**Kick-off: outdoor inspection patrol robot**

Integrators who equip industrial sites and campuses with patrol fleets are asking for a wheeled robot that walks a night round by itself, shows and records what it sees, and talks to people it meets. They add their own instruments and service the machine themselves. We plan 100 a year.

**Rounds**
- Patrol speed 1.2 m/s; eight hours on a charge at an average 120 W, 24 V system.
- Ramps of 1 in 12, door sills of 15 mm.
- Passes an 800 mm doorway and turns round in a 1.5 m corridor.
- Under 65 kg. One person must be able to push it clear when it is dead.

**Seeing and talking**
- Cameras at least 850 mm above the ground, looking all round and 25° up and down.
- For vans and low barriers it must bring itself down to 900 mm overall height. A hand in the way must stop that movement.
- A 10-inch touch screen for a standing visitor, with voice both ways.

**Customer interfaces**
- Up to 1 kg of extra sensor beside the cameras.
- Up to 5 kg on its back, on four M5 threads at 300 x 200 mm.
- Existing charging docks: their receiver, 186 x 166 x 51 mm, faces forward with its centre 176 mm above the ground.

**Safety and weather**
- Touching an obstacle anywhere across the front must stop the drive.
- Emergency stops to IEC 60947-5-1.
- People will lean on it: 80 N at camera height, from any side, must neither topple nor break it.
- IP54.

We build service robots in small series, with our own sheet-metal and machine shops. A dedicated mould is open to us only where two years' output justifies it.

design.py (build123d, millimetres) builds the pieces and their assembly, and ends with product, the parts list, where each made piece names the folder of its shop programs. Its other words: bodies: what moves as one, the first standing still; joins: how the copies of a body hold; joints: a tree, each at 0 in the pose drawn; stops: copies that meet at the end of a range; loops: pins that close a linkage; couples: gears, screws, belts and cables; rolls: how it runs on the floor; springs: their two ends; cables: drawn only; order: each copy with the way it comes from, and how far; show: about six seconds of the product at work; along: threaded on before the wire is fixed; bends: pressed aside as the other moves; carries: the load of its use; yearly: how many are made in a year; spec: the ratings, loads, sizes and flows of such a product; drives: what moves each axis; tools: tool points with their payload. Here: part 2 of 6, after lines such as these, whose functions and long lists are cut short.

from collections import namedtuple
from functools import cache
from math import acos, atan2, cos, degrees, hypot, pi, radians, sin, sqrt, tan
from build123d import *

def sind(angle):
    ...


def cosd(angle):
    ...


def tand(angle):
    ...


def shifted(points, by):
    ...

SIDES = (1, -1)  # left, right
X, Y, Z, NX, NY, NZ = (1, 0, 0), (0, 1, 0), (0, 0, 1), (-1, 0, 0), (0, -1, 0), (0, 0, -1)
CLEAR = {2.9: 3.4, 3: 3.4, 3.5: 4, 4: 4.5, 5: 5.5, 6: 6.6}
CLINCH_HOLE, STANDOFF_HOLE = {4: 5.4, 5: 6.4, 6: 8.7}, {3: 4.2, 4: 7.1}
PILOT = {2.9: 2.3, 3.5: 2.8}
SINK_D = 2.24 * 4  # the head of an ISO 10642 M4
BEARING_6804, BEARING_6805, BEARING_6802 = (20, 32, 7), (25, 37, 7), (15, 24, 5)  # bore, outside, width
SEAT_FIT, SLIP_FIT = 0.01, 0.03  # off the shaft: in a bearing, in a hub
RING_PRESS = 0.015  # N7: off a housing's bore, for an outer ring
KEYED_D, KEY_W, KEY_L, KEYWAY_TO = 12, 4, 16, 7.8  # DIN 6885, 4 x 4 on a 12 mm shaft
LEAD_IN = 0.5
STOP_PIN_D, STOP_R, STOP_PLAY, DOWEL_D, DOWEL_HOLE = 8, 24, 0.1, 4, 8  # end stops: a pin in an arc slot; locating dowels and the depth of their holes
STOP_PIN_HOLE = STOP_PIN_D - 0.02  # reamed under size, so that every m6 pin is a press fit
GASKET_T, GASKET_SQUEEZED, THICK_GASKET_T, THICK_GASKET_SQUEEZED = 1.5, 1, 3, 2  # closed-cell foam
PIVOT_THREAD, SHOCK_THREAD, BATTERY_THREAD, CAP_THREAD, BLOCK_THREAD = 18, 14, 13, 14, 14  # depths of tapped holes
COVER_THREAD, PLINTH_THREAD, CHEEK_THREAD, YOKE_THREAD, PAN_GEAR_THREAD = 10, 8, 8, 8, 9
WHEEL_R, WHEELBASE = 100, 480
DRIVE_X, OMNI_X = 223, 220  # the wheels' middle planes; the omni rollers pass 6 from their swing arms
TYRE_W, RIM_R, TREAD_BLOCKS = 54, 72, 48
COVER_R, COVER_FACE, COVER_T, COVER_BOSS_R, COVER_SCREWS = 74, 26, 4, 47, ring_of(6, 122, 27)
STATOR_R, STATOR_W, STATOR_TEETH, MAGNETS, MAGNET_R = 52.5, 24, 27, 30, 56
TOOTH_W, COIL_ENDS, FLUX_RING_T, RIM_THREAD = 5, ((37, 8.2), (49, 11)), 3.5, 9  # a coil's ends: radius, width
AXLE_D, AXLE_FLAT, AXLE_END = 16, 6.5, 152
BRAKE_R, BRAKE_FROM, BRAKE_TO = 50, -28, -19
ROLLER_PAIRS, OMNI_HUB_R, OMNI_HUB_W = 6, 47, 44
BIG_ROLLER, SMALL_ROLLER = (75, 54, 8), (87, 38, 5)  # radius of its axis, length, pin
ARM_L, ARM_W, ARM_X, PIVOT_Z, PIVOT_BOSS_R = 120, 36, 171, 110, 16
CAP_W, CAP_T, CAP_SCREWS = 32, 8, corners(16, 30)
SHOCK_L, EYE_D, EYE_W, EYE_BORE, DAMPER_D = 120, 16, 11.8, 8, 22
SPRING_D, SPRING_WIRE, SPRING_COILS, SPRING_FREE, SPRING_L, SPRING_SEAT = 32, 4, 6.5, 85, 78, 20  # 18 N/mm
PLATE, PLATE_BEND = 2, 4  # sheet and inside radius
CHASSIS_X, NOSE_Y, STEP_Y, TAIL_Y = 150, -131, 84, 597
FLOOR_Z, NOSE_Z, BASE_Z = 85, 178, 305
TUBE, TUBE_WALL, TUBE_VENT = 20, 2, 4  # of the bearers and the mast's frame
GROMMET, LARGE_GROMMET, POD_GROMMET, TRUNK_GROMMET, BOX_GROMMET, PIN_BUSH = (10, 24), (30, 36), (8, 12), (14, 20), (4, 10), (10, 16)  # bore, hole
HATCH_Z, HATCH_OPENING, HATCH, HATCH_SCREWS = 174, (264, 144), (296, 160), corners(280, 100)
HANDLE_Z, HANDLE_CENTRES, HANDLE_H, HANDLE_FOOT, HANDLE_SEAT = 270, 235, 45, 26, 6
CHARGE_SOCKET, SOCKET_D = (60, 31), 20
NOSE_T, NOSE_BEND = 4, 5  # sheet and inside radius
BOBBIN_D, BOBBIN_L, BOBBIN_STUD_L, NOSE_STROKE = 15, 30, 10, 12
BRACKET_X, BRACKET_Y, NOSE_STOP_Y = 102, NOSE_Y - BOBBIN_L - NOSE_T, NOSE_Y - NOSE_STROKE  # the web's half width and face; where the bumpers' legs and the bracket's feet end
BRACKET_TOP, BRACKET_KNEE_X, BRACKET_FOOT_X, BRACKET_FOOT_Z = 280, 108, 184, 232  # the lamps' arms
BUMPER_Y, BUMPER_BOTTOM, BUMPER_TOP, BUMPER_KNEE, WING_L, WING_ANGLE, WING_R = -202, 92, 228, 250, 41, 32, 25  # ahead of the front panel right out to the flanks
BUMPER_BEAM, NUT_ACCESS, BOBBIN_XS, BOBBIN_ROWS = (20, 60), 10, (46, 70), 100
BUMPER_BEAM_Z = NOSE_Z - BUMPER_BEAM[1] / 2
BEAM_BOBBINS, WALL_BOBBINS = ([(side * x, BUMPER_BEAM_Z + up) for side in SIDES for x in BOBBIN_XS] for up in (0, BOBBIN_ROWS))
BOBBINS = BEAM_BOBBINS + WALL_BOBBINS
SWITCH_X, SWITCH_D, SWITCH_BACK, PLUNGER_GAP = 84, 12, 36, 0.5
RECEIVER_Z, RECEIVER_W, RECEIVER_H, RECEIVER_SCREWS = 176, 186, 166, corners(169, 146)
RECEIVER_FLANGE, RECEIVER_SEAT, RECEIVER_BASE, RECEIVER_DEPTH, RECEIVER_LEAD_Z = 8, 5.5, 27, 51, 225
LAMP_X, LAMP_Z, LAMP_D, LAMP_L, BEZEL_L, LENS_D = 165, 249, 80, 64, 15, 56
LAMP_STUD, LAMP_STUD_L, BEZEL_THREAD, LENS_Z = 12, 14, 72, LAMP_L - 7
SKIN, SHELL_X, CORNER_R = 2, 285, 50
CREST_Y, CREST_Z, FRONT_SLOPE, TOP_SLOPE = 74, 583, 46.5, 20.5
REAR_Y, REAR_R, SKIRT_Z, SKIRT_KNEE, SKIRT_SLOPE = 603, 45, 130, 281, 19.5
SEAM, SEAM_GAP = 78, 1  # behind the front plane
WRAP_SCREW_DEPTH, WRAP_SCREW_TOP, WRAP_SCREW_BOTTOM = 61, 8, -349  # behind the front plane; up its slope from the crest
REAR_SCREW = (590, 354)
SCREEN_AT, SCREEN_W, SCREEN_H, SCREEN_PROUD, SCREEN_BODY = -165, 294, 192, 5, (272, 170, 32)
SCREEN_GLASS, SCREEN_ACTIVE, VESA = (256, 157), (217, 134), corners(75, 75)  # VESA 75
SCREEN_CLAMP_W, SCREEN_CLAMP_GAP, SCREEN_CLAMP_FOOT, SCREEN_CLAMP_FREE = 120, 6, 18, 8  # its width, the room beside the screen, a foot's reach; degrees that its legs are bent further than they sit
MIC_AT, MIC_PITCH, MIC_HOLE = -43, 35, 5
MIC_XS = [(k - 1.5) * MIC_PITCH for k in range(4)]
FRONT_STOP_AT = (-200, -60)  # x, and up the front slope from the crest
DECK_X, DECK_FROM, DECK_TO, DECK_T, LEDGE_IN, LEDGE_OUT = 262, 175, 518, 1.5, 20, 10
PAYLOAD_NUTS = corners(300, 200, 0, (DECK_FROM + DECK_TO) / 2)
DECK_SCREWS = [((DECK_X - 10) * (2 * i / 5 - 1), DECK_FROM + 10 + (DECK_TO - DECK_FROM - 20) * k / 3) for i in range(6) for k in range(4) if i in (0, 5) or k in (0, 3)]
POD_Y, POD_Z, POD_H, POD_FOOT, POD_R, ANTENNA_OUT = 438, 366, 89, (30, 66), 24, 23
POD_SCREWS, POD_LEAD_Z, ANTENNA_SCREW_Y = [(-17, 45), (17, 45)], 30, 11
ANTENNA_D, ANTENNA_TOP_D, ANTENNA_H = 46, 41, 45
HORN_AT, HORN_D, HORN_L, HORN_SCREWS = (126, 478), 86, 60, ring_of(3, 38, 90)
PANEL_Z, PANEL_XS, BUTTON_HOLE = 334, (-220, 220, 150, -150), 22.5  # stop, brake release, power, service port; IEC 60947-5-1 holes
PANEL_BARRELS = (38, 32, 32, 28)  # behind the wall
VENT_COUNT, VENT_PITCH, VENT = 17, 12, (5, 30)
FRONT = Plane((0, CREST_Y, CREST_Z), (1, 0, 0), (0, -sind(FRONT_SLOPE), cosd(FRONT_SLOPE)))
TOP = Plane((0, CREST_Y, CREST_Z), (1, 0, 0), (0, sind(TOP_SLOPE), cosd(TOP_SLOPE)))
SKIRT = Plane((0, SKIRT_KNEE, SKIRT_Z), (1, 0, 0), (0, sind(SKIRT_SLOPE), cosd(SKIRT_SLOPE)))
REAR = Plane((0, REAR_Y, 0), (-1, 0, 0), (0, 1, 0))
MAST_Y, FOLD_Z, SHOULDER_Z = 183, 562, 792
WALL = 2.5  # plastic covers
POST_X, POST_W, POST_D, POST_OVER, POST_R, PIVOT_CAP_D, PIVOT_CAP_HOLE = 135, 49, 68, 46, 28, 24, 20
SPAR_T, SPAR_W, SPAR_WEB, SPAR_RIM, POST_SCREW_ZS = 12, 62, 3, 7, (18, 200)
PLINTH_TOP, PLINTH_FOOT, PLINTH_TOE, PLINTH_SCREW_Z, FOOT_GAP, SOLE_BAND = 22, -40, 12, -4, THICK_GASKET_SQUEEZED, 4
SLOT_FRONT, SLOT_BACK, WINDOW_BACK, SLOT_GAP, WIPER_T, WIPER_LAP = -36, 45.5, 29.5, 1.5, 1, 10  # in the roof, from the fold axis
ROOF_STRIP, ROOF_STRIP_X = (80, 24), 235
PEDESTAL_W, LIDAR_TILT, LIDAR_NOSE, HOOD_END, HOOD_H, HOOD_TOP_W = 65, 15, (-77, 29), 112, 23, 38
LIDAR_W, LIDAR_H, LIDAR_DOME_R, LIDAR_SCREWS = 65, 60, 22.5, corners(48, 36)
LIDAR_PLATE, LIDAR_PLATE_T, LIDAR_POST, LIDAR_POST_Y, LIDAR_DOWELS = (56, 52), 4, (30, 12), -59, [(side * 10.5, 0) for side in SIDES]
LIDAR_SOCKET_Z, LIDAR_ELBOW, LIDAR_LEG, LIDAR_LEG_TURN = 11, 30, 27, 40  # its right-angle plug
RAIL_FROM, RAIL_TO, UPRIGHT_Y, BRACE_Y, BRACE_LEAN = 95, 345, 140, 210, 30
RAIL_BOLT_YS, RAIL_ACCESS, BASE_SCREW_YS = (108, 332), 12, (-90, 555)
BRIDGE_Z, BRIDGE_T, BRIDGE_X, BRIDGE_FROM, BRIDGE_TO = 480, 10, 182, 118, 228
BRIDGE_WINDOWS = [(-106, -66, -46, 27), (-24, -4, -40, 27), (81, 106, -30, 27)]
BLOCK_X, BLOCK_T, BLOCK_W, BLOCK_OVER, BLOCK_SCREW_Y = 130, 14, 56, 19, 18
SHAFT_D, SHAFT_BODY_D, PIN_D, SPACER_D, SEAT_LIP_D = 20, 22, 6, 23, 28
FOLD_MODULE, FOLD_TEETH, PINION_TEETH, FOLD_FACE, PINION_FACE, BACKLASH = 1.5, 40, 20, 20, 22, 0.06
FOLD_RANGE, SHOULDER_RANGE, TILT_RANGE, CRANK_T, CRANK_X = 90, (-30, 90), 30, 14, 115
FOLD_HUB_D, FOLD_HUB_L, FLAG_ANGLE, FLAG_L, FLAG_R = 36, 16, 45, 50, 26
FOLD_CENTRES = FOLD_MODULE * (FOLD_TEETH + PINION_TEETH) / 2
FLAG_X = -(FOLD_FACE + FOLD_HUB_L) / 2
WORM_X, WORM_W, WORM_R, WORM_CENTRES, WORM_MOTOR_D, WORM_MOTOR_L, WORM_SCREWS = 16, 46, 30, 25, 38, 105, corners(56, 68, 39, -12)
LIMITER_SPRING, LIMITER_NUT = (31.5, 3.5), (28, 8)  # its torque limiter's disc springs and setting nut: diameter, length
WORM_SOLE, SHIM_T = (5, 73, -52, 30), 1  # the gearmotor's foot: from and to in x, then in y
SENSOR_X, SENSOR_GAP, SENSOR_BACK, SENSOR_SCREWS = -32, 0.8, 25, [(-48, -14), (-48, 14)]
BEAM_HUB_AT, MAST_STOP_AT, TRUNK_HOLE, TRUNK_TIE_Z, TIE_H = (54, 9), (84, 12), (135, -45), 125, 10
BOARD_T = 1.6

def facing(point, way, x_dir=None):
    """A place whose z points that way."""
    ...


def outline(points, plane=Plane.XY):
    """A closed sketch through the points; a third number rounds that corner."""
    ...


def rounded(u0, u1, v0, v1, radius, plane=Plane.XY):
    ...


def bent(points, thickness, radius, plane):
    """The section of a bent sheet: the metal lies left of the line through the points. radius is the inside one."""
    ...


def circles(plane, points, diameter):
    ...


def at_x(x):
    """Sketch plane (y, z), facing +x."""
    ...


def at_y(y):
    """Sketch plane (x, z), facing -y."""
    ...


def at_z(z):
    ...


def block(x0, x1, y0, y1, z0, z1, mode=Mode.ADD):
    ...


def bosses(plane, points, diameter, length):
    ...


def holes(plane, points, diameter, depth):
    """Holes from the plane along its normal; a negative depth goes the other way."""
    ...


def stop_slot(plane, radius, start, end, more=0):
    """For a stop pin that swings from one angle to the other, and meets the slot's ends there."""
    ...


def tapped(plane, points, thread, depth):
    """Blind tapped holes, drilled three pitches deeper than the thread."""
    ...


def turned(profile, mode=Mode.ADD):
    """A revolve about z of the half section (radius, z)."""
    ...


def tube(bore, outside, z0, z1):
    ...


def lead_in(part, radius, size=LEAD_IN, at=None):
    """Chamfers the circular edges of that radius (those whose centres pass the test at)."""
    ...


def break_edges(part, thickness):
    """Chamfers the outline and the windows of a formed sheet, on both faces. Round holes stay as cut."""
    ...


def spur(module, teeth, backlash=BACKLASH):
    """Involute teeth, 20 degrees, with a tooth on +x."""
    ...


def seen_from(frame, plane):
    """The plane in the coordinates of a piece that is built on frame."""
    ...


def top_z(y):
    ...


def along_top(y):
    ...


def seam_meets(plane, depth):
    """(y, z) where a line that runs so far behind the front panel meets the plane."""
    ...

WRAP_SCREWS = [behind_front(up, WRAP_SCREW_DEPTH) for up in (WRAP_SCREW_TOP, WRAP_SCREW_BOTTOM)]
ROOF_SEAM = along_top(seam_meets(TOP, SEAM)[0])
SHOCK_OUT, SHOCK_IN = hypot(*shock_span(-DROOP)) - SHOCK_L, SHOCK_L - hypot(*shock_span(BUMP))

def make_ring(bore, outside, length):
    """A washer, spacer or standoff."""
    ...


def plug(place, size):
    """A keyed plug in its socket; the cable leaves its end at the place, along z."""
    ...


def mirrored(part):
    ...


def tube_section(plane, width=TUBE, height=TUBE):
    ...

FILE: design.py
def damper_eye(z):
    extrude(circles(Plane.YZ, [(0, z)], EYE_D), amount=EYE_W / 2, both=True)
    holes(at_x(-EYE_W / 2), [(0, z)], EYE_BORE + 0.05, EYE_W)


@cache
def make_damper_body():
    """About the rod's eye, at ride height. Its M22 x 1 thread takes the ring nut."""
    with BuildPart() as body:
        turned([(4.05, 52), (DAMPER_D / 2, 52), (DAMPER_D / 2, 109), (5, 109), (5, 114), (0, 114), (0, 100), (9, 100), (9, 56), (4.05, 56)])
        damper_eye(SHOCK_L)
    return body.part


@cache
def make_damper_rod():
    """With the spring's seat, the bump stop and the piston."""
    stop, piston = 52 - SHOCK_IN, 56 + SHOCK_OUT
    with BuildPart() as rod:
        turned([(0, 6), (5, 6), (5, 16), (SPRING_D / 2, 16), (SPRING_D / 2, SPRING_SEAT), (11, SPRING_SEAT), (9, stop), (4, stop), (4, piston), (8.95, piston), (8.95, piston + 8), (0, piston + 8)])
        damper_eye(0)
    return rod.part


def make_shock_spring():
    return make_ring(SPRING_D - 2 * SPRING_WIRE, SPRING_D, SPRING_L)


# ======== Wheels: z is the axle, pointing outward from the middle plane


def flatted_end(wheel_x):
    """The end of an axle that the swing arm clamps; the cap lies in its flat, which faces -y."""
    end = AXLE_END - wheel_x
    bosses(at_z(end), [(0, 0)], AXLE_D - SLIP_FIT, wheel_x - AXLE_END - 24)
    block(-AXLE_D, AXLE_D, -AXLE_D, -AXLE_FLAT, ARM_X - wheel_x - CAP_W / 2 - 0.1, ARM_X - wheel_x + CAP_W / 2 + 0.1, Mode.SUBTRACT)


@cache
def make_motor_axle():
    """Hollow for the lead, with the spoked carrier of the stator."""
    with BuildPart() as axle:
        flatted_end(DRIVE_X)
        turned([(0, -30), (8.5, -30), (8.5, -14), (11, -14), (11, 16), (8.5, 16), (8.5, 26), (0, 26)])
        tube(54, 60, -STATOR_W / 2, STATOR_W / 2)
        with BuildSketch():
            with PolarLocations(18, 4, 45):
                Rectangle(20, 9)
        extrude(amount=2, both=True)
        holes(at_z(AXLE_END - DRIVE_X), [(0, 0)], 9, DRIVE_X - AXLE_END - 6)
        holes(at_y(0), [(0, -9)], 6, -12)
    return axle.part


@cache
def make_motor_stator():
    with BuildPart() as stator:
        with BuildSketch():
            Circle(STATOR_R)
            Circle(STATOR_R - 2.5, mode=Mode.SUBTRACT)
            with PolarLocations(STATOR_R - 1, STATOR_TEETH, 180 / STATOR_TEETH):
                Rectangle(5, 2, mode=Mode.SUBTRACT)
            with PolarLocations(42.5, STATOR_TEETH):
                Rectangle(17, TOOTH_W)
            Circle(36)
            Circle(30, mode=Mode.SUBTRACT)
        extrude(amount=STATOR_W / 2, both=True)
    return stator.part


@cache
def make_motor_winding():
    """A coil round each tooth, widening with its slots, and the ring of their ends."""
    with BuildPart(mode=Mode.PRIVATE) as coil:
        for radius, width in COIL_ENDS:
            with BuildSketch(at_x(radius)):
                RectangleRounded(width, STATOR_W + 8, 3)
        loft(ruled=True)
        block(0, STATOR_R, -TOOTH_W / 2, TOOTH_W / 2, -STATOR_W / 2, STATOR_W / 2, Mode.SUBTRACT)
    with BuildPart() as winding:
        tube(68, 78, -STATOR_W / 2 - 4.5, -STATOR_W / 2 - 1)
        with PolarLocations(0, STATOR_TEETH):
            add(coil.part)
    return winding.part


@cache
def make_hall_board():
    with BuildPart() as board:
        with BuildSketch(at_z(-STATOR_W / 2 - 4.5)):
            Circle(48)
            Circle(37, mode=Mode.SUBTRACT)
            Polygon((0, 0), (60, 50), (-60, 50), align=None, mode=Mode.INTERSECT)
        extrude(amount=-BOARD_T)
    return board.part


@cache
def make_motor_brake():
    """On the stator's carrier, lifted; without current it presses on the inner cover."""
    with BuildPart() as brake:
        turned([(22, BRAKE_FROM), (BRAKE_R, BRAKE_FROM), (BRAKE_R, BRAKE_TO), (26.5, BRAKE_TO), (26.5, -2), (22, -2)])
    return brake.part


@cache
def make_motor_magnets():
    with BuildPart() as magnets:
        with BuildSketch():
            Circle(MAGNET_R)
            Circle(STATOR_R + 0.5, mode=Mode.SUBTRACT)
            with PolarLocations(STATOR_R + 0.5, MAGNETS):
                Rectangle(4, 1, mode=Mode.SUBTRACT)
        extrude(amount=STATOR_W / 2, both=True)
    return magnets.part


@cache
def make_motor_flux_ring():
    """Steel, cast into the rim: the magnets are bonded to it, and it closes their flux."""
    with BuildPart() as ring:
        tube(2 * MAGNET_R, 2 * (MAGNET_R + FLUX_RING_T), -STATOR_W / 2, STATOR_W / 2)
    return ring.part


@cache
def make_motor_rim():
    face = COVER_FACE - COVER_T
    with BuildPart() as rim:
        tube(2 * MAGNET_R, 2 * RIM_R, -face, face)
        add(make_motor_flux_ring(), mode=Mode.SUBTRACT)
        for side in SIDES:
            holes(at_z(side * face), COVER_SCREWS, 4, -side * RIM_THREAD)
    return rim.part


def cover_screw_seats(side):
    for u, v in COVER_SCREWS:
        with Locations(Plane((u, v, side * COVER_FACE), z_dir=(0, 0, side))):
            CounterSinkHole(CLEAR[4] / 2, SINK_D / 2, COVER_T + 0.1, 90)


@cache
def make_motor_outer_cover():
    face, inside = COVER_FACE, COVER_FACE - COVER_T
    with BuildPart() as cover:
        turned([(0, face + 4), (COVER_BOSS_R - 1, face + 4, 4), (COVER_BOSS_R + 2, face, 3), (COVER_R, face, 2), (COVER_R, inside), (21, inside), (21, 16), (17.5, 16), (17.5, face), (14, face), (14, face + 1), (0, face + 1)])
        cover_screw_seats(1)
    return cover.part


@cache
def make_motor_inner_cover():
    """Dished over the brake, with the lip seal's bore."""
    face, inside, floor = -COVER_FACE, COVER_T - COVER_FACE, BRAKE_FROM - 0.3
    with BuildPart() as cover:
        turned([(13, floor - 3), (BRAKE_R + 4, floor - 3, 2), (BRAKE_R + 5, face), (COVER_R, face, 2), (COVER_R, inside), (BRAKE_R + 1, inside), (BRAKE_R + 1, floor), (21, floor), (21, -14), (17.5, -14), (17.5, -24), (13, -24)])
        cover_screw_seats(-1)
    return cover.part


@cache
def make_tyre():
    half, bead = TYRE_W / 2, COVER_FACE - COVER_T
    with BuildPart() as tyre:
        side = [(RIM_R, bead), (COVER_R, bead), (COVER_R, half - 2), (82, half, 20), (97, half - 4, 12), (WHEEL_R, 8, 30)]
        turned(side + [(p[0], -p[1], *p[2:]) for p in side[::-1]])
        for z in (-5, 5):
            turned([(WHEEL_R - 2.5, z - 1.2), (WHEEL_R + 1, z - 1.2), (WHEEL_R + 1, z + 1.2), (WHEEL_R - 2.5, z + 1.2)], Mode.SUBTRACT)
        with BuildPart(mode=Mode.PRIVATE) as sipes:
            for way in SIDES:
                sipe = [(96, way * 10), (89, way * 22), (80, way * (half + 1)), (103, way * (half + 1)), (103, way * 10)]
                extrude(outline(sipe, Plane.XZ.rotated((0, 0, way * 90 / TREAD_BLOCKS))), amount=1.1, both=True)
        with PolarLocations(0, TREAD_BLOCKS):
            add(sipes.part, mode=Mode.SUBTRACT)
    return tyre.part


@cache
def make_omni_axle():
    with BuildPart() as axle:
        turned([(0, -30), (7.5, -30), (7.5, -20), (6, -20), (6, 18), (8, 18), (8, 20), (0, 20)])
        flatted_end(OMNI_X)
    return axle.part


def roller_place(k, small):
    """In the wheel: a small roller stands on the floor; z of a roller is its pin."""
    angle = -90 + (k + 0.5 * (not small)) * 360 / ROLLER_PAIRS
    return Rot(0, 0, angle) * Pos((SMALL_ROLLER if small else BIG_ROLLER)[0], 0, 0) * Rot(-90, 0, 0)


@cache
def make_omni_hub():
    """Hub, forks and roller pins."""
    face, (radius, length, pin) = OMNI_HUB_W / 2, SMALL_ROLLER
    prong = length / 2 + 0.5
    with BuildPart(mode=Mode.PRIVATE) as fork:
        half = [(OMNI_HUB_R - 2, 2.5), (67, 2.5), (67, prong + 4, 3), (radius + 4, prong + 4), (radius + 4, prong), (73, prong)]
        extrude(outline(half + [(p[0], -p[1], *p[2:]) for p in half[::-1]]), amount=4.5, both=True)
        bosses(at_y(prong), [(radius, 0)], pin, 2 * prong)
        with Locations(Rot(0, 0, 180 / ROLLER_PAIRS)):
            with Locations((BIG_ROLLER[0], 0, 0)):
                Cylinder(BIG_ROLLER[2] / 2, 37, rotation=(90, 0, 0))
    with BuildPart() as hub:
        turned([(0, face + 3), (24, face + 3, 2), (26, face + 1), (36, face + 1), (38, face + 2), (OMNI_HUB_R, face + 2, 3), (OMNI_HUB_R, -face, 3), (12, -face), (12, -20), (16, -20), (16, -10), (13, -10), (13, 8), (16, 8), (16, 18), (12, 18), (12, 21), (0, 21)])
        with PolarLocations(0, ROLLER_PAIRS, -90):
            add(fork.part)
    return hub.part


def ribbed_roller(radius, length, pin, grooves):
    """Its crown lies on the wheel's circle."""
    with BuildPart() as roller:
        with BuildSketch(Plane.XZ):
            with Locations((-radius, 0)):
                Circle(WHEEL_R)
            with Locations((pin / 2 + 0.05, 0)):
                Rectangle(WHEEL_R, length, align=(Align.MIN, Align.CENTER), mode=Mode.INTERSECT)
            with Locations(*[(sqrt(WHEEL_R**2 - z**2) - radius, z) for z in grooves]):
                Rectangle(3, 2, mode=Mode.SUBTRACT)
        revolve(axis=Axis.Z)
    return roller.part


@cache
def make_big_roller():
    with BuildPart() as roller:
        add(ribbed_roller(*BIG_ROLLER, (-20, -12, -4, 4, 12, 20)))
        for side in SIDES:  # the small rollers' ends nest in these cups
            holes(at_z(side * 12.5), [(0, 0)], 36, side * 20)
    return roller.part


@cache
def make_small_roller():
    return ribbed_roller(*SMALL_ROLLER, (-12, -4, 4, 12))


# ======== Nose


@cache
def make_nose_bracket(deburred=True):
    """Carries the receiver on its web and the lamps on its feet. The receiver covers the bobbins' screws."""
    foot = NOSE_STOP_Y - NOSE_T
    with BuildPart() as bracket:
        arm = [(BRACKET_KNEE_X, BRACKET_Y), (BRACKET_KNEE_X + foot - BRACKET_Y, foot), (BRACKET_FOOT_X, foot)]
        extrude(bent([(-x, y) for x, y in arm[::-1]] + arm, NOSE_T, NOSE_BEND, at_z(BUMPER_BOTTOM)), amount=BRACKET_TOP - BUMPER_BOTTOM)
        half = [(BRACKET_X, BUMPER_BOTTOM), (BRACKET_X, BRACKET_FOOT_Z, 3), (BRACKET_FOOT_X, BRACKET_FOOT_Z, 10), (BRACKET_FOOT_X, BRACKET_TOP, 10)]
        extrude(outline(half + [(-x, *rest) for x, *rest in half[::-1]], at_y(NOSE_Y)), amount=NOSE_Y - BRACKET_Y, mode=Mode.INTERSECT)
        with Locations(*[Plane((x, BRACKET_Y, z), z_dir=NY) for x, z in BOBBINS]):
            CounterSinkHole(CLEAR[4] / 2, SINK_D / 2, 2 * NOSE_T, 90)
        holes(at_y(foot), [(side * LAMP_X, LAMP_Z) for side in SIDES], LAMP_STUD + 0.5, -NOSE_T)
        holes(at_y(BRACKET_Y), shifted(RECEIVER_SCREWS, (0, RECEIVER_Z)), CLINCH_HOLE[4], -NOSE_T)
        holes(at_y(BRACKET_Y), [(0, RECEIVER_LEAD_Z)], GROMMET[1], -NOSE_T)
        if deburred:
            break_edges(bracket, NOSE_T)
    return bracket.part


BEAM_NUTS = shifted(BEAM_BOBBINS, (0, -BUMPER_BEAM_Z))


@cache
def make_bumper_beam():
    """Under the chassis's front wall, and flush with it; about the middle of its front face. The bobbins' nuts are pressed in through its rear wall."""
    depth, height = BUMPER_BEAM
    with BuildPart() as beam:
        extrude(tube_section(Plane((0, depth / 2, 0), Y, X), depth, height), amount=CHASSIS_X - PLATE, both=True)
        holes(at_y(0), BEAM_NUTS, CLINCH_HOLE[4], -TUBE_WALL)
        holes(at_y(depth), BEAM_NUTS, NUT_ACCESS, TUBE_WALL)
    return beam.part


@cache
def make_bobbin():
    """A rubber mount between steel caps, one with a stud and one tapped."""
    with BuildPart() as bobbin:
        turned([(0, -BOBBIN_STUD_L), (1.5, -BOBBIN_STUD_L), (2, 0.5 - BOBBIN_STUD_L), (2, 0), (BOBBIN_D / 2, 0), (BOBBIN_D / 2, BOBBIN_L), (2, BOBBIN_L), (2, BOBBIN_L - 7), (0, BOBBIN_L - 7)])
    return bobbin.part


@cache
def make_bumper_switch():
    """M12 x 1, z = 0 the chassis's front wall; two nuts set its gap to the bracket's web."""
    with BuildPart() as switch:
        tip = BOBBIN_L - PLUNGER_GAP
        turned([(0, -SWITCH_BACK), (SWITCH_D / 2, -SWITCH_BACK), (SWITCH_D / 2, 12), (3.5, 12), (3.5, tip, 3), (0, tip)])
    return switch.part


@cache
def make_bumper_left():
    """About the foot of its front face. Its leg is welded to the bracket's web and reaches on past it: with the bracket's foot it stops the nose 1 mm before the switch would."""
    height, tip = BUMPER_TOP - BUMPER_BOTTOM, (BUMPER_KNEE + WING_L * cosd(WING_ANGLE), WING_L * sind(WING_ANGLE))
    with BuildPart() as bumper:
        extrude(bent([(BRACKET_X, NOSE_STOP_Y - BUMPER_Y), (BRACKET_X, 0), (BUMPER_KNEE, 0), tip], NOSE_T, NOSE_BEND, Plane.XY), amount=height)
        fillet(bumper.edges().filter_by(Axis((0, 0, 0), (-sind(WING_ANGLE), cosd(WING_ANGLE), 0))), WING_R)
        holes(at_y(0), [(LAMP_X, LAMP_Z - BUMPER_BOTTOM)], LAMP_D + 3, -NOSE_T)
    return bumper.part


@cache
def make_bumper_right():
    return mirrored(make_bumper_left())


def octagon(plane):
    """The receiver's outline: its corners are cut off, and scalloped round the screws."""
    u, v = RECEIVER_W / 2, RECEIVER_H / 2
    quarter = [(u, v - 37, 5), (u - 9, v - 25, 6), (u - 22, v - 21, 11), (u - 26, v - 9, 6), (u - 33, v, 5)]
    upper = quarter + [(-a, b, r) for a, b, r in quarter[::-1]]
    return outline(upper + [(a, -b, r) for a, b, r in upper[::-1]], plane)


@cache
def make_receiver_base():
    with BuildPart() as base:
        with BuildSketch():
            RectangleRounded(RECEIVER_W, RECEIVER_H, 8)
        extrude(amount=RECEIVER_FLANGE)
        extrude(octagon(at_z(RECEIVER_FLANGE)), amount=RECEIVER_BASE - RECEIVER_FLANGE)
        holes(Plane.XY, RECEIVER_SCREWS, CLEAR[4], RECEIVER_FLANGE)
        holes(at_z(RECEIVER_FLANGE), RECEIVER_SCREWS, 8.4, RECEIVER_SEAT - RECEIVER_FLANGE)
        bosses(Plane.XY, [(0, RECEIVER_LEAD_Z - RECEIVER_Z)], 16, -12)
    return base.part


@cache
def make_receiver_cover():
    with BuildPart() as cover:
        extrude(octagon(at_z(RECEIVER_BASE)), amount=RECEIVER_DEPTH - RECEIVER_BASE)
        fillet(cover.faces().sort_by(Axis.Z)[-1].edges(), 2.5)
    return cover.part


@cache
def make_lamp_body():
    """With its reflector; the lead runs through its M12 x 1 stud."""
    with BuildPart() as body:
        turned([(0, -LAMP_STUD_L), (LAMP_STUD / 2, -LAMP_STUD_L), (LAMP_STUD / 2, 0), (36, 0, 7), (LAMP_D / 2 - 1, LAMP_L - BEZEL_L),
                (BEZEL_THREAD / 2, LAMP_L - BEZEL_L), (BEZEL_THREAD / 2, LENS_Z), (LENS_D / 2, LENS_Z), (22, 30), (8, 12), (0, 12)])
    return body.part


@cache
def make_lamp_bezel():
    with BuildPart() as bezel:
        turned([(LENS_D / 2, LENS_Z + 2), (BEZEL_THREAD / 2, LENS_Z + 2), (BEZEL_THREAD / 2, LAMP_L - BEZEL_L), (LAMP_D / 2, LAMP_L - BEZEL_L), (LAMP_D / 2, LAMP_L - 3), (LAMP_D / 2 - 3, LAMP_L), (LENS_D / 2 + 2, LAMP_L), (LENS_D / 2, LAMP_L - 1)])
    return bezel.part


@cache
def make_lamp_lens():
    with BuildPart() as lens:
        turned([(0, LENS_Z), (LENS_D / 2 + 4, LENS_Z), (LENS_D / 2 + 4, LENS_Z + 2), (LENS_D / 2, LENS_Z + 2), (LENS_D / 2, LAMP_L - 1), (0, LAMP_L - 1)])
    return lens.part


# ======== Shell


@cache
def make_front_panel(deburred=True):
    """On the front plane, about the crest. The corners wrap round to the seam on each flank."""
    with BuildPart(mode=Mode.PRIVATE) as form:
        depth = SEAM - SEAM_GAP / 2
        extrude(outline([(-SHELL_X, -depth), (SHELL_X, -depth), (SHELL_X, 0, CORNER_R), (-SHELL_X, 0, CORNER_R)], Plane.XZ), amount=500, both=True)
        split(bisect_by=seen_from(FRONT, TOP), keep=Keep.BOTTOM)
        split(bisect_by=seen_from(FRONT, SKIRT), keep=Keep.TOP)
    outside = [face for face in form.faces() if abs(face.normal_at().Y) < 0.01 and face.normal_at().Z > -0.5]
    with BuildPart() as panel:
        add(Solid.thicken(Shell(outside), -SKIN))
        width, height = SCREEN_BODY[0] / 2 + 1, SCREEN_BODY[1] / 2 + 1
        extrude(rounded(-width, width, SCREEN_AT - height, SCREEN_AT + height, 4), amount=-SKIN, mode=Mode.SUBTRACT)
        holes(Plane.XY, [(x, MIC_AT) for x in MIC_XS], MIC_HOLE, -SKIN)
        holes(Plane.XY, [FRONT_STOP_AT], BUTTON_HOLE, -SKIN)
        holes(at_x(-SHELL_X), [(up, -WRAP_SCREW_DEPTH) for up in (WRAP_SCREW_TOP, WRAP_SCREW_BOTTOM)], CLEAR[5] + 0.5, 2 * SHELL_X)
        if deburred:
            break_edges(panel, SKIN)
    return panel.part


@cache
def make_side_panel_right():
    """Flat, drawn in (y, z) of the robot."""
    seam = SEAM + SEAM_GAP / 2
    with BuildPart() as panel:
        extrude(outline([seam_meets(SKIRT, seam), (SKIRT_KNEE, SKIRT_Z), (REAR_Y, SKIRT_Z), (REAR_Y, top_z(REAR_Y), REAR_R), seam_meets(TOP, seam)]), amount=SKIN)
        holes(Plane.XY, [REAR_SCREW], CLEAR[5] + 0.5, SKIN)
        holes(Plane.XY, [(POD_Y + u, POD_Z + v) for u, v in POD_SCREWS], CLEAR[3.5], SKIN)
        holes(Plane.XY, [(POD_Y, POD_Z + POD_LEAD_Z)], POD_GROMMET[1], SKIN)
    return panel.part


@cache
def make_side_panel_left():
    with BuildPart() as panel:
        add(make_side_panel_right())
        holes(Plane.XY, [(HORN_AT[0] + u, HORN_AT[1] + v) for u, v in HORN_SCREWS], CLEAR[4], SKIN)
        holes(Plane.XY, [HORN_AT], 14, SKIN)
    return panel.part


@cache
def make_seam_strip():
    """Spot-welded behind a side panel; the front panel laps over it. Drawn in (y, z) of the robot."""
    near, far = CORNER_R + 0.5, SEAM + 11
    with BuildPart() as strip:
        low, high = SKIRT.offset(1), TOP.offset(-SKIN - 5)
        extrude(outline([(*seam_meets(low, near), 2), (*seam_meets(low, far), 2), (*seam_meets(high, far), 2), (*seam_meets(high, near), 2)]), amount=SKIN)
        holes(Plane.XY, WRAP_SCREWS[:1], CLINCH_HOLE[5], SKIN)
        holes(Plane.XY, WRAP_SCREWS[1:], CLEAR[5] + 0.5, SKIN)
    return strip.part


SLOT_X = POST_X + POST_W + SLOT_GAP


@cache
def make_crest_strip():
    """The roof ahead of the seam, welded to the front panel. On the top plane, about the crest."""
    half, inside, stretch = SHELL_X - SKIN, CORNER_R - SKIN, 1 / sind(FRONT_SLOPE + TOP_SLOPE)
    middle, seam = CORNER_R * stretch + 0.05, ROOF_SEAM - SEAM_GAP / 2
    with BuildPart() as strip:
        with BuildSketch():
            with Locations((0, middle)):
                Rectangle(2 * (half - inside), 2 * inside * stretch)
                with GridLocations(2 * (half - inside), 1, 2, 1):
                    Ellipse(inside, inside * stretch)
                Rectangle(2 * half, inside * stretch, align=(Align.CENTER, Align.MIN))
            post, nose, slot = LIDAR_POST[0] / 2 + 2, along_top(MAST_Y + LIDAR_POST_Y - LIDAR_POST[1] / 2 - 2), along_top(MAST_Y + SLOT_FRONT)
            edge = [(post, nose, 2), (post, slot, 2), (SLOT_X, slot, 2), (SLOT_X, seam), (SHELL_X, seam), (SHELL_X, 2 * seam)]
            add(outline(edge + [(-p[0], *p[1:]) for p in edge[::-1]]), mode=Mode.SUBTRACT)  # for the mast
        extrude(amount=-SKIN)
    return strip.part


@cache
def make_roof_strip():
    """Spot-welded under the top cover; the crest strip laps over it."""
    with BuildPart() as strip:
        with BuildSketch():
            RectangleRounded(*ROOF_STRIP, 3)
        extrude(amount=SKIN)
    return strip.part


@cache
def make_top_cover(deburred=True):
    """On the top plane, about the crest; it rolls down into the rear wall. Its window is open to the front, so the shell comes off with the mast standing."""
    half, corner, drop = SHELL_X - SKIN, along_top(REAR_Y), top_z(REAR_Y) - SKIRT_Z
    rear = seen_from(TOP, REAR)
    with BuildPart() as cover:
        extrude(bent([(corner + drop * sind(TOP_SLOPE), -drop * cosd(TOP_SLOPE)), (corner, 0), (ROOF_SEAM + SEAM_GAP / 2, 0)], SKIN, REAR_R - SKIN, Plane.YZ), amount=half, both=True)
        back, slot_back = along_top(MAST_Y + WINDOW_BACK), along_top(MAST_Y + SLOT_BACK)
        window = [(SLOT_X, 0, 2), (SLOT_X, slot_back, 2), (POST_X - SLOT_GAP, slot_back, 2), (POST_X - SLOT_GAP, back, 2)]
        extrude(outline(window + [(-x, t, r) for x, t, r in window[::-1]]), amount=-SKIN, mode=Mode.SUBTRACT)
        extrude(rounded(-DECK_X - 1, DECK_X + 1, DECK_FROM - 1, DECK_TO + 1, 13), amount=-SKIN, mode=Mode.SUBTRACT)
        notch = HATCH[0] / 2 + 8
        extrude(rounded(-notch, notch, SKIRT_Z - 20, HANDLE_Z + HANDLE_FOOT / 2 + 7, 12, rear), amount=-SKIN, mode=Mode.SUBTRACT)
        holes(rear, [(-x, PANEL_Z) for x in PANEL_XS], BUTTON_HOLE, -SKIN)
        with BuildSketch(rear):  # air outlet
            with Locations((0, PANEL_Z - 2)):
                with GridLocations(VENT_PITCH, 1, VENT_COUNT, 1):
                    SlotOverall(VENT[1], VENT[0], rotation=90)
        extrude(amount=-SKIN, mode=Mode.SUBTRACT)
        if deburred:
            break_edges(cover, SKIN)
    return cover.part


def deck_outline(more, radius):
    return rounded(-DECK_X - more, DECK_X + more, DECK_FROM - more, DECK_TO + more, radius)


@cache
def make_deck_ledge():
    """The deck stops on its standoffs, which sets the gasket's squeeze."""
    with BuildPart() as ledge:
        extrude(deck_outline(LEDGE_OUT, 6), amount=SKIN)
        extrude(deck_outline(-LEDGE_IN, 10), amount=SKIN, mode=Mode.SUBTRACT)
        holes(Plane.XY, DECK_SCREWS, STANDOFF_HOLE[4], SKIN)
    return ledge.part

@cache
def make_deck_gasket():
    with BuildPart() as gasket:
        extrude(deck_outline(-1, 11), amount=GASKET_T)
        extrude(deck_outline(1 - LEDGE_IN, 10), amount=GASKET_T, mode=Mode.SUBTRACT)
        holes(Plane.XY, DECK_SCREWS, 8, GASKET_T)
    return gasket.part


@cache
def make_deck():
    with BuildPart() as deck:
        extrude(deck_outline(0, 12), amount=DECK_T)
        holes(Plane.XY, DECK_SCREWS, CLEAR[4], DECK_T)
        holes(Plane.XY, PAYLOAD_NUTS, CLINCH_HOLE[5], DECK_T)
    return deck.part


@cache
def make_payload_nut():
    """A clinch nut with a closed end, under the deck: a payload is screwed down to four of them."""
    with BuildPart() as nut:
        turned([(2.5, 0.9), (CLINCH_HOLE[5] / 2, 0.9), (CLINCH_HOLE[5] / 2, 0), (4.4, 0), (4.4, -2.5), (3.5, -2.5), (3.5, -10, 1), (0, -10), (0, -8), (2.5, -8)])
    return nut.part


SCREEN_PLUG, MIC_PLUG = facing((100, 0, -SCREEN_BODY[2] - 10), NZ, X), facing((0, 0, -11), NZ, X)


@cache
def make_screen_case():
    width, height, depth = SCREEN_BODY
    with BuildPart() as case:
        with BuildSketch():
            RectangleRounded(SCREEN_W, SCREEN_H, 9)
        extrude(amount=SCREEN_PROUD)
        fillet(case.faces().sort_by(Axis.Z)[-1].edges(), 1.5)
        with BuildSketch():
            RectangleRounded(width, height, 4)
        extrude(amount=-depth)
        with BuildSketch(at_z(SCREEN_PROUD)):
            RectangleRounded(*SCREEN_GLASS, 9)
        extrude(amount=-1.5, mode=Mode.SUBTRACT)
        with BuildSketch(at_z(SCREEN_PROUD - 1.5)):
            Rectangle(*SCREEN_ACTIVE)
        extrude(amount=0.5)
        holes(at_z(SCREEN_PROUD), [(SCREEN_GLASS[0] / 2 + 1, SCREEN_GLASS[1] / 2 + 1)], 4, -1.5)  # power light
        holes(at_z(-depth), VESA, 4, 8)
        plug(SCREEN_PLUG, 20)
    return case.part


@cache
def make_screen_glass():
    """The touch panel's border, round the active area."""
    with BuildPart() as glass:
        with BuildSketch(at_z(SCREEN_PROUD - 1.5)):
            RectangleRounded(*SCREEN_GLASS, 9)
            Rectangle(*SCREEN_ACTIVE, mode=Mode.SUBTRACT)
        extrude(amount=1.2)
    return glass.part


@cache
def make_screen_clamp():
    """A leaf across the screen's short side. Its screws draw it onto the screen's back, so that its feet press on the front panel and keep the bezel's seal squeezed."""
    leg, back = SCREEN_BODY[1] / 2 + SCREEN_CLAMP_GAP + SKIN, -SCREEN_BODY[2] - SKIN
    foot = leg + SCREEN_CLAMP_FOOT
    with BuildPart() as clamp:
        extrude(bent([(-foot, -2 * SKIN), (-leg, -2 * SKIN), (-leg, back), (leg, back), (leg, -2 * SKIN), (foot, -2 * SKIN)], SKIN, SKIN, Plane.YZ), amount=SCREEN_CLAMP_W / 2, both=True)
        holes(at_z(back), VESA, CLEAR[4], SKIN)
    return clamp.part


@cache
def make_microphone_array():
    """Potted, with its adhesive gasket; it hangs below z = 0. A flush membrane closes each port, so that water runs off."""
    with BuildPart() as array:
        extrude(rounded(-63, 63, -9, 9, 2), amount=-6)
        plug(MIC_PLUG, 10)
    return array.part


@cache
def make_antenna_pod():
    """About its foot on the side panel; x points outward. Open below."""
    def section(z, inset):
        grown = z / POD_H
        reach = POD_FOOT[0] + (ANTENNA_OUT + POD_R - POD_FOOT[0]) * grown - inset
        half, radius = POD_FOOT[1] / 2 + (POD_R + 0.5 - POD_FOOT[1] / 2) * grown - inset, 3 + (POD_R - 3) * grown - inset
        return outline([(inset, -half), (reach, -half, radius), (reach, half, radius), (inset, half)], at_z(z))

    with BuildPart() as pod:
        loft([section(0, 0), section(POD_H, 0)])
        loft([section(0, WALL), section(POD_H - 4, WALL)], mode=Mode.SUBTRACT)
        bosses(at_x(WALL), POD_SCREWS, 9, 10)
        holes(Plane.YZ, POD_SCREWS, PILOT[3.5], 11)
        holes(Plane.YZ, [(0, POD_LEAD_Z)], POD_GROMMET[1] + 4, WALL)
        holes(at_z(POD_H), [(ANTENNA_OUT, 0)], 12, -4)
        holes(at_z(POD_H), [(ANTENNA_OUT, side * ANTENNA_SCREW_Y) for side in SIDES], CLEAR[3], -4)
    return pod.part


@cache
def make_antenna():
    with BuildPart() as antenna:
        turned([(0, -8), (4, -8), (4, 0), (ANTENNA_D / 2, 0), (ANTENNA_D / 2, 3), (ANTENNA_TOP_D / 2, ANTENNA_H, 3), (0, ANTENNA_H)])
        holes(Plane.XY, [(0, side * ANTENNA_SCREW_Y) for side in SIDES], 3, 8)
    return antenna.part


@cache
def make_horn():
    with BuildPart() as horn:
        r = HORN_D / 2
        turned([(0, -8), (5, -8), (5, 0), (27, 0), (r, 26, 20), (r, HORN_L, 5), (r - 7, HORN_L), (20, 26), (14, 26), (12, HORN_L - 4, 6), (0, HORN_L - 4)])
        holes(Plane.XY, HORN_SCREWS, 4, 10)
    return horn.part


def panel_barrel(length):
    bosses(Plane.XY, [(0, 0)], 22, -length)


@cache
def make_stop_button():
    with BuildPart() as button:
        turned([(0, 0), (15, 0), (15, 8), (10, 8), (10, 16), (20, 16), (20, 25, 5), (0, 27)])
        panel_barrel(PANEL_BARRELS[0])
    return button.part


@cache
def make_push_button():
    with BuildPart() as button:
        turned([(0, 0), (12.5, 0), (12.5, 1), (10.5, 2.5), (9, 2.5), (9, 2), (0, 2)])
        panel_barrel(PANEL_BARRELS[2])
    return button.part


@cache
def make_service_port():
    with BuildPart() as port:
        turned([(0, 0), (14, 0), (14, 12, 2), (0, 12)])
        panel_barrel(PANEL_BARRELS[3])
    return port.part


@cache
def make_charge_socket():
    with BuildPart() as socket:
        turned([(0, -22), (SOCKET_D / 2, -22), (SOCKET_D / 2, 0), (14, 0), (14, 14, 2), (0, 14)])
    return socket.part


# ======== Mast frame and fold drive

FRAME_RISE, RAIL_HOLES = BRIDGE_Z - BRIDGE_T - BASE_Z - TUBE, [(0, y - RAIL_FROM) for y in RAIL_BOLT_YS]


@cache
def make_frame_rail():
    """Its bolts drop through the upper wall and clamp the lower."""
    with BuildPart() as rail:
        extrude(tube_section(Plane.XZ), amount=RAIL_FROM - RAIL_TO)
        holes(at_z(-TUBE / 2), RAIL_HOLES, CLEAR[6], TUBE_WALL)
        holes(at_z(TUBE / 2), RAIL_HOLES, RAIL_ACCESS, -TUBE_WALL)
    return rail.part


@cache
def make_frame_upright():
    with BuildPart() as upright:
        extrude(tube_section(Plane.XY), amount=FRAME_RISE)
        holes(at_x(-TUBE / 2), [(0, FRAME_RISE / 2)], TUBE_VENT, TUBE_WALL)
    return upright.part


@cache
def make_frame_brace():
    """Along z; it leans by BRACE_LEAN, so both ends are mitred."""
    length, level = FRAME_RISE / cosd(BRACE_LEAN), (0, sind(BRACE_LEAN), cosd(BRACE_LEAN))
    with BuildPart() as brace:
        extrude(tube_section(at_z(-TUBE)), amount=length + 2 * TUBE)
        split(bisect_by=Plane((0, 0, 0), z_dir=level), keep=Keep.TOP)
        split(bisect_by=Plane((0, 0, length), z_dir=level), keep=Keep.BOTTOM)
        holes(at_x(-TUBE / 2), [(0, length / 2)], TUBE_VENT, TUBE_WALL)
    return brace.part


BLOCK_SCREWS = [(side * (BLOCK_X - BLOCK_T / 2), way * BLOCK_SCREW_Y) for side in SIDES for way in SIDES]
TRUNK_HOLES = [(side * TRUNK_HOLE[0], TRUNK_HOLE[1]) for side in SIDES]


def motor_slot(depth):
    """Open to the front: the fold gearmotor slides out with the mast in place."""
    with BuildSketch() as slot:
        with Locations((WORM_X + WORM_W / 2, -WORM_CENTRES - 30)):
            SlotCenterToCenter(60, WORM_MOTOR_D + 1, rotation=90)
    extrude(slot.sketch, amount=depth, mode=Mode.SUBTRACT)


@cache
def make_mast_bridge():
    """About the point under the middle of the cross shaft."""
    with BuildPart() as bridge:
        extrude(rounded(-BRIDGE_X, BRIDGE_X, BRIDGE_FROM - MAST_Y, BRIDGE_TO - MAST_Y, 6), amount=-BRIDGE_T)
        holes(Plane.XY, BLOCK_SCREWS, CLEAR[6], -BRIDGE_T)
        holes(Plane.XY, WORM_SCREWS + SENSOR_SCREWS, CLEAR[5], -BRIDGE_T)
        motor_slot(-BRIDGE_T)
        holes(Plane.XY, TRUNK_HOLES, TRUNK_GROMMET[1], -BRIDGE_T)
        holes(Plane.XY, [(0, LIDAR_POST_Y)], CLEAR[6], -BRIDGE_T)
        holes(Plane.XY, shifted(LIDAR_DOWELS, (0, LIDAR_POST_Y)), DOWEL_D, -BRIDGE_T)
        for window in BRIDGE_WINDOWS:
            extrude(rounded(*window, 8), amount=-BRIDGE_T, mode=Mode.SUBTRACT)
    return bridge.part


@cache
def make_gearmotor_shim():
    """Its thickness is chosen on assembly, to set the fold gears' mesh."""
    with BuildPart() as shim:
        extrude(rounded(*WORM_SOLE, 3), amount=SHIM_T)
        holes(Plane.XY, WORM_SCREWS, CLEAR[5], SHIM_T)
        motor_slot(SHIM_T)
    return shim.part


def bearing_seat(part, face):
    """For a 6804, from the +x face of a plate."""
    seat, width = BEARING_6804[1] - RING_PRESS, BEARING_6804[2]
    holes(at_x(face), [(0, 0)], SEAT_LIP_D, -BLOCK_T)
    holes(at_x(face), [(0, 0)], seat, -width)
    lead_in(part, seat / 2, at=lambda centre: abs(centre.X - face) < 0.01)


@cache
def make_bearing_block():
    """About the cross shaft; its outer face is x = 0. Either edge takes the plinth's screw. The slot ends the fold both ways."""
    half, foot = BLOCK_W / 2, BRIDGE_Z - FOLD_Z
    with BuildPart() as stand:
        side = [(half, foot, 1), (half, PLINTH_SCREW_Z + 4), (half - 1.5, BLOCK_OVER, 12)]
        extrude(outline(side + [(-p[0], *p[1:]) for p in side[::-1]], Plane.YZ), amount=-BLOCK_T)
        extrude(rounded(-half + 10, half - 10, foot + 24, -36, 8, Plane.YZ), amount=-BLOCK_T, mode=Mode.SUBTRACT)
        extrude(stop_slot(Plane.YZ, STOP_R, 270 - FOLD_RANGE / 2, 270 + FOLD_RANGE / 2), amount=-BLOCK_T, mode=Mode.SUBTRACT)
        bearing_seat(stand, 0)
        tapped(at_z(foot), [(-BLOCK_T / 2, way * BLOCK_SCREW_Y) for way in SIDES], 6, BLOCK_THREAD)
        for way in SIDES:
            tapped(at_y(way * half), [(-BLOCK_T / 2, PLINTH_SCREW_Z)], 4, way * PLINTH_THREAD)
    return stand.part


SHAFT_END = POST_X + SPAR_T
SPAR_PIN_X = POST_X + SPAR_T / 2
CRANK_CROSS = Plane((CRANK_X - CRANK_T / 2, 0, 0), z_dir=(0, cosd(FOLD_RANGE / 2), sind(FOLD_RANGE / 2)))


@cache
def make_cross_shaft():
    """Along x, of h9 ground bar; its shoulders bear on the inner rings."""
    journal, body, shoulder = (SHAFT_D - SEAT_FIT) / 2, SHAFT_BODY_D / 2, BLOCK_X - BEARING_6804[2]
    half = [(SHAFT_END, 0), (SHAFT_END, journal - 1), (SHAFT_END - 1, journal), (shoulder, journal), (shoulder, body - 0.3), (shoulder - 0.3, body)]
    with BuildPart() as shaft:
        revolve(outline(half + [(-x, r) for x, r in half[::-1]]), Axis.X)
        holes(at_y(SHAFT_D), [(side * SPAR_PIN_X, 0) for side in SIDES], PIN_D, 2 * SHAFT_D)
        holes(CRANK_CROSS.offset(-SHAFT_D), [(0, 0)], PIN_D, 2 * SHAFT_D)
        holes(Plane((FLAG_X, 0, 0), z_dir=(0, cosd(FLAG_ANGLE), -sind(FLAG_ANGLE))).offset(-SHAFT_D), [(0, 0)], PIN_D, 2 * SHAFT_D)
    return shaft.part


def make_shaft_spacer():
    return make_ring(SHAFT_D + 0.1, SPACER_D, POST_X - BLOCK_X)


@cache
def make_stop_crank():
    """About the cross shaft, hanging down; its outer face is x = 0. On patrol the fold drive holds its pin against the end of the slot, which takes out all play."""
    hub = FOLD_HUB_D / 2
    with BuildPart() as crank:
        extrude(outline([(hub, hub, hub), (-hub, hub, hub), (-hub, -10, 12), (-10, -STOP_R - 8, 8), (10, -STOP_R - 8, 8), (hub, -10, 12)], Plane.YZ), amount=-CRANK_T)
        holes(Plane.YZ, [(0, 0)], SHAFT_BODY_D, -CRANK_T)
        holes(Plane.YZ, [(0, -STOP_R)], STOP_PIN_HOLE, -CRANK_T)
        lead_in(crank, SHAFT_BODY_D / 2)
        holes(at_y(hub), [(-CRANK_T / 2, 0)], PIN_D, 2 * hub)
    return crank.part


@cache
def make_fold_gear(stock=0):
    """The pin's hole lies along x. The teeth are hardened; stock is what is left a side in the bore."""
    with BuildPart() as gear:
        extrude(spur(FOLD_MODULE, FOLD_TEETH), amount=FOLD_FACE / 2, both=True)
        bosses(at_z(-FOLD_FACE / 2), [(0, 0)], FOLD_HUB_D, -FOLD_HUB_L)
        holes(at_z(FOLD_FACE / 2), [(0, 0)], SHAFT_BODY_D - 2 * stock, -FOLD_FACE - FOLD_HUB_L)
        lead_in(gear, SHAFT_BODY_D / 2 - stock, LEAD_IN + stock)
        holes(at_x(-FOLD_HUB_D), [(0, FLAG_X)], PIN_D, 2 * FOLD_HUB_D)
    return gear.part


def keyway(z0, z1):
    block(0, KEYWAY_TO, -KEY_W / 2, KEY_W / 2, z0, z1, Mode.SUBTRACT)


def keyed_shaft(z0, z1, key_z):
    """A motor's 12 mm shaft with its key, which points to +x and is tight in the hub's keyway (P9)."""
    turned([(0, z0), ((KEYED_D - SLIP_FIT) / 2, z0), ((KEYED_D - SLIP_FIT) / 2, z1 - LEAD_IN), (KEYED_D / 2 - LEAD_IN, z1), (0, z1)])
    with BuildSketch(at_x(3.5)) as key:
        with Locations((0, key_z)):
            SlotOverall(KEY_L, KEY_W, rotation=90)
    extrude(key.sketch, amount=KEY_W)


@cache
def make_fold_pinion(stock=0):
    """Hardened and ground like the gear."""
    with BuildPart() as pinion:
        extrude(spur(FOLD_MODULE, PINION_TEETH), amount=PINION_FACE / 2, both=True)
        holes(at_z(-PINION_FACE / 2), [(0, 0)], KEYED_D - 2 * stock, PINION_FACE)
        lead_in(pinion, KEYED_D / 2 - stock, LEAD_IN + stock)
        keyway(-PINION_FACE / 2, PINION_FACE / 2)
    return pinion.part


WORM_FOOT = BRIDGE_Z + SHIM_T - FOLD_Z + FOLD_CENTRES
WORM_PLUGS = [facing((WORM_X + WORM_W / 2, way * 8 - WORM_CENTRES, WORM_FOOT - WORM_MOTOR_L - 7), NZ, X) for way in SIDES]  # power, CAN
WORM_PAD_PLUGS = [facing((WORM_X + WORM_W / 2 + side * 13, -WORM_CENTRES, WORM_FOOT - WORM_MOTOR_L - 4), NZ, X) for side in SIDES]


@cache
def make_worm_case():
    """Gearbox, planetary first stage and motor, about the output's axis; the motor hangs down."""
    foot, middle = WORM_FOOT, WORM_X + WORM_W / 2
    with BuildPart() as case:
        extrude(outline([(-40, foot), (WORM_R, foot), (WORM_R, WORM_R, WORM_R), (-18, WORM_R, 12), (-40, 16, 8)], at_x(WORM_X)), amount=WORM_W)
        extrude(rounded(*WORM_SOLE, 3, at_z(foot)), amount=13)
        bosses(at_z(foot), [(middle, -WORM_CENTRES)], WORM_MOTOR_D, -WORM_MOTOR_L)
        holes(at_x(WORM_X + 13), [(0, 0)], 41, 20)
        holes(at_x(WORM_X), [(0, 0)], 16.05, WORM_W)
        holes(at_z(foot), WORM_SCREWS, 5, 12)
        for place in WORM_PLUGS:
            plug(place, 14)
        for place in WORM_PAD_PLUGS:
            plug(place, 8)
    return case.part


@cache
def make_worm_output():
    """Worm wheel and shaft; z = 0 is the pinion's middle and z points away from the case. The wheel is clamped between friction cones by the disc springs and the nut at the far end."""
    behind = -WORM_X - WORM_W - 1
    with BuildPart() as output:
        keyed_shaft(-PINION_FACE / 2, PINION_FACE / 2 - LEAD_IN, 0)
        bosses(at_z(-PINION_FACE / 2), [(0, 0)], 16, PINION_FACE / 2 + behind)
        bosses(at_z(behind), [(0, 0)], LIMITER_SPRING[0], -LIMITER_SPRING[1])
        with BuildSketch(at_z(behind - LIMITER_SPRING[1])):
            RegularPolygon(LIMITER_NUT[0] / 2, 6)
        extrude(amount=-LIMITER_NUT[1])
        bosses(at_z(-WORM_X - 13.1), [(0, 0)], 40, -19.8)
        holes(at_z(PINION_FACE / 2), [(0, 0)], 4, -13)
    return output.part


SENSOR_SPOTS = [(way * FLAG_R * cosd(FLAG_ANGLE), -FLAG_R * sind(FLAG_ANGLE)) for way in SIDES]
SENSOR_TIP = FLAG_X - PIN_D / 2 - SENSOR_GAP - SENSOR_X


@cache
def make_sensor_bracket():
    """About the middle of the cross shaft."""
    foot = BRIDGE_Z - FOLD_Z
    with BuildPart() as bracket:
        extrude(bent([(SENSOR_X - 26, foot), (SENSOR_X, foot), (SENSOR_X, -SHAFT_BODY_D / 2 - 0.3)], PLATE, PLATE_BEND, Plane.XZ), amount=27, both=True)
        holes(at_x(SENSOR_X), SENSOR_SPOTS, 8.2, -PLATE)
        holes(at_z(foot), SENSOR_SCREWS, CLINCH_HOLE[5], PLATE)
    return bracket.part


@cache
def make_limit_sensor():
    """M8 x 1, looking along +z; z = 0 is the bracket's face. Two nuts set its gap to the flag pin."""
    with BuildPart() as sensor:
        bosses(at_z(SENSOR_TIP), [(0, 0)], 8, -SENSOR_TIP - SENSOR_BACK)
    return sensor.part


# ======== Plinth and lidar: about the middle of the cross shaft

LIDAR_PLUG = facing((0, LIDAR_W / 2 + LIDAR_ELBOW, LIDAR_SOCKET_Z), (sind(LIDAR_LEG_TURN), 0, -cosd(LIDAR_LEG_TURN))) * Pos(0, 0, LIDAR_LEG)
LIDAR_SEAT = Plane((0, *LIDAR_NOSE), (1, 0, 0), (0, -sind(LIDAR_TILT), cosd(LIDAR_TILT)))
SOLE = Plane((0, 0, top_z(MAST_Y) - FOLD_Z + FOOT_GAP / cosd(TOP_SLOPE)), (1, 0, 0), TOP.z_dir)  # of the plinth, on its gaskets
_, FOLD_ALONG, FOLD_ABOVE = TOP.to_local_coords(Vector(0, MAST_Y, FOLD_Z))


def on_seat(along, above):
    return tuple(LIDAR_SEAT.from_local_coords((0, along, above)))[1:]


def on_sole(y):
    return y, SOLE.origin.Z - y * tand(TOP_SLOPE)


def along_sole(y):
    return y / cosd(TOP_SLOPE)


PLINTH_SCREWS = [(side * (BLOCK_X - BLOCK_T / 2), PLINTH_SCREW_Z) for side in SIDES]
PLINTH_FRONT, PLINTH_BACK, PLINTH_FLARE = -POST_D / 2 - 1, POST_D / 2 + 0.5, PLINTH_TOE / PLINTH_TOP
PEDESTAL_NOSE, HOOD_KNEE, HOOD_START = LIDAR_NOSE[0] + 0.5, on_seat(HOOD_END, -24), LIDAR_W + GASKET_SQUEEZED
HUB_CHORD = sqrt((POST_D / 2) ** 2 - (FOLD_ABOVE - 0.5) ** 2)  # half of what a post's hub takes up along the roof


def hood_section(inset, low, plane):
    half = [(PEDESTAL_W / 2 - inset, low), (PEDESTAL_W / 2 - inset, 6 - inset / 2), (HOOD_TOP_W / 2 - inset / 2, HOOD_H - inset)]
    return outline(half + [(-u, v) for u, v in half[::-1]], plane)
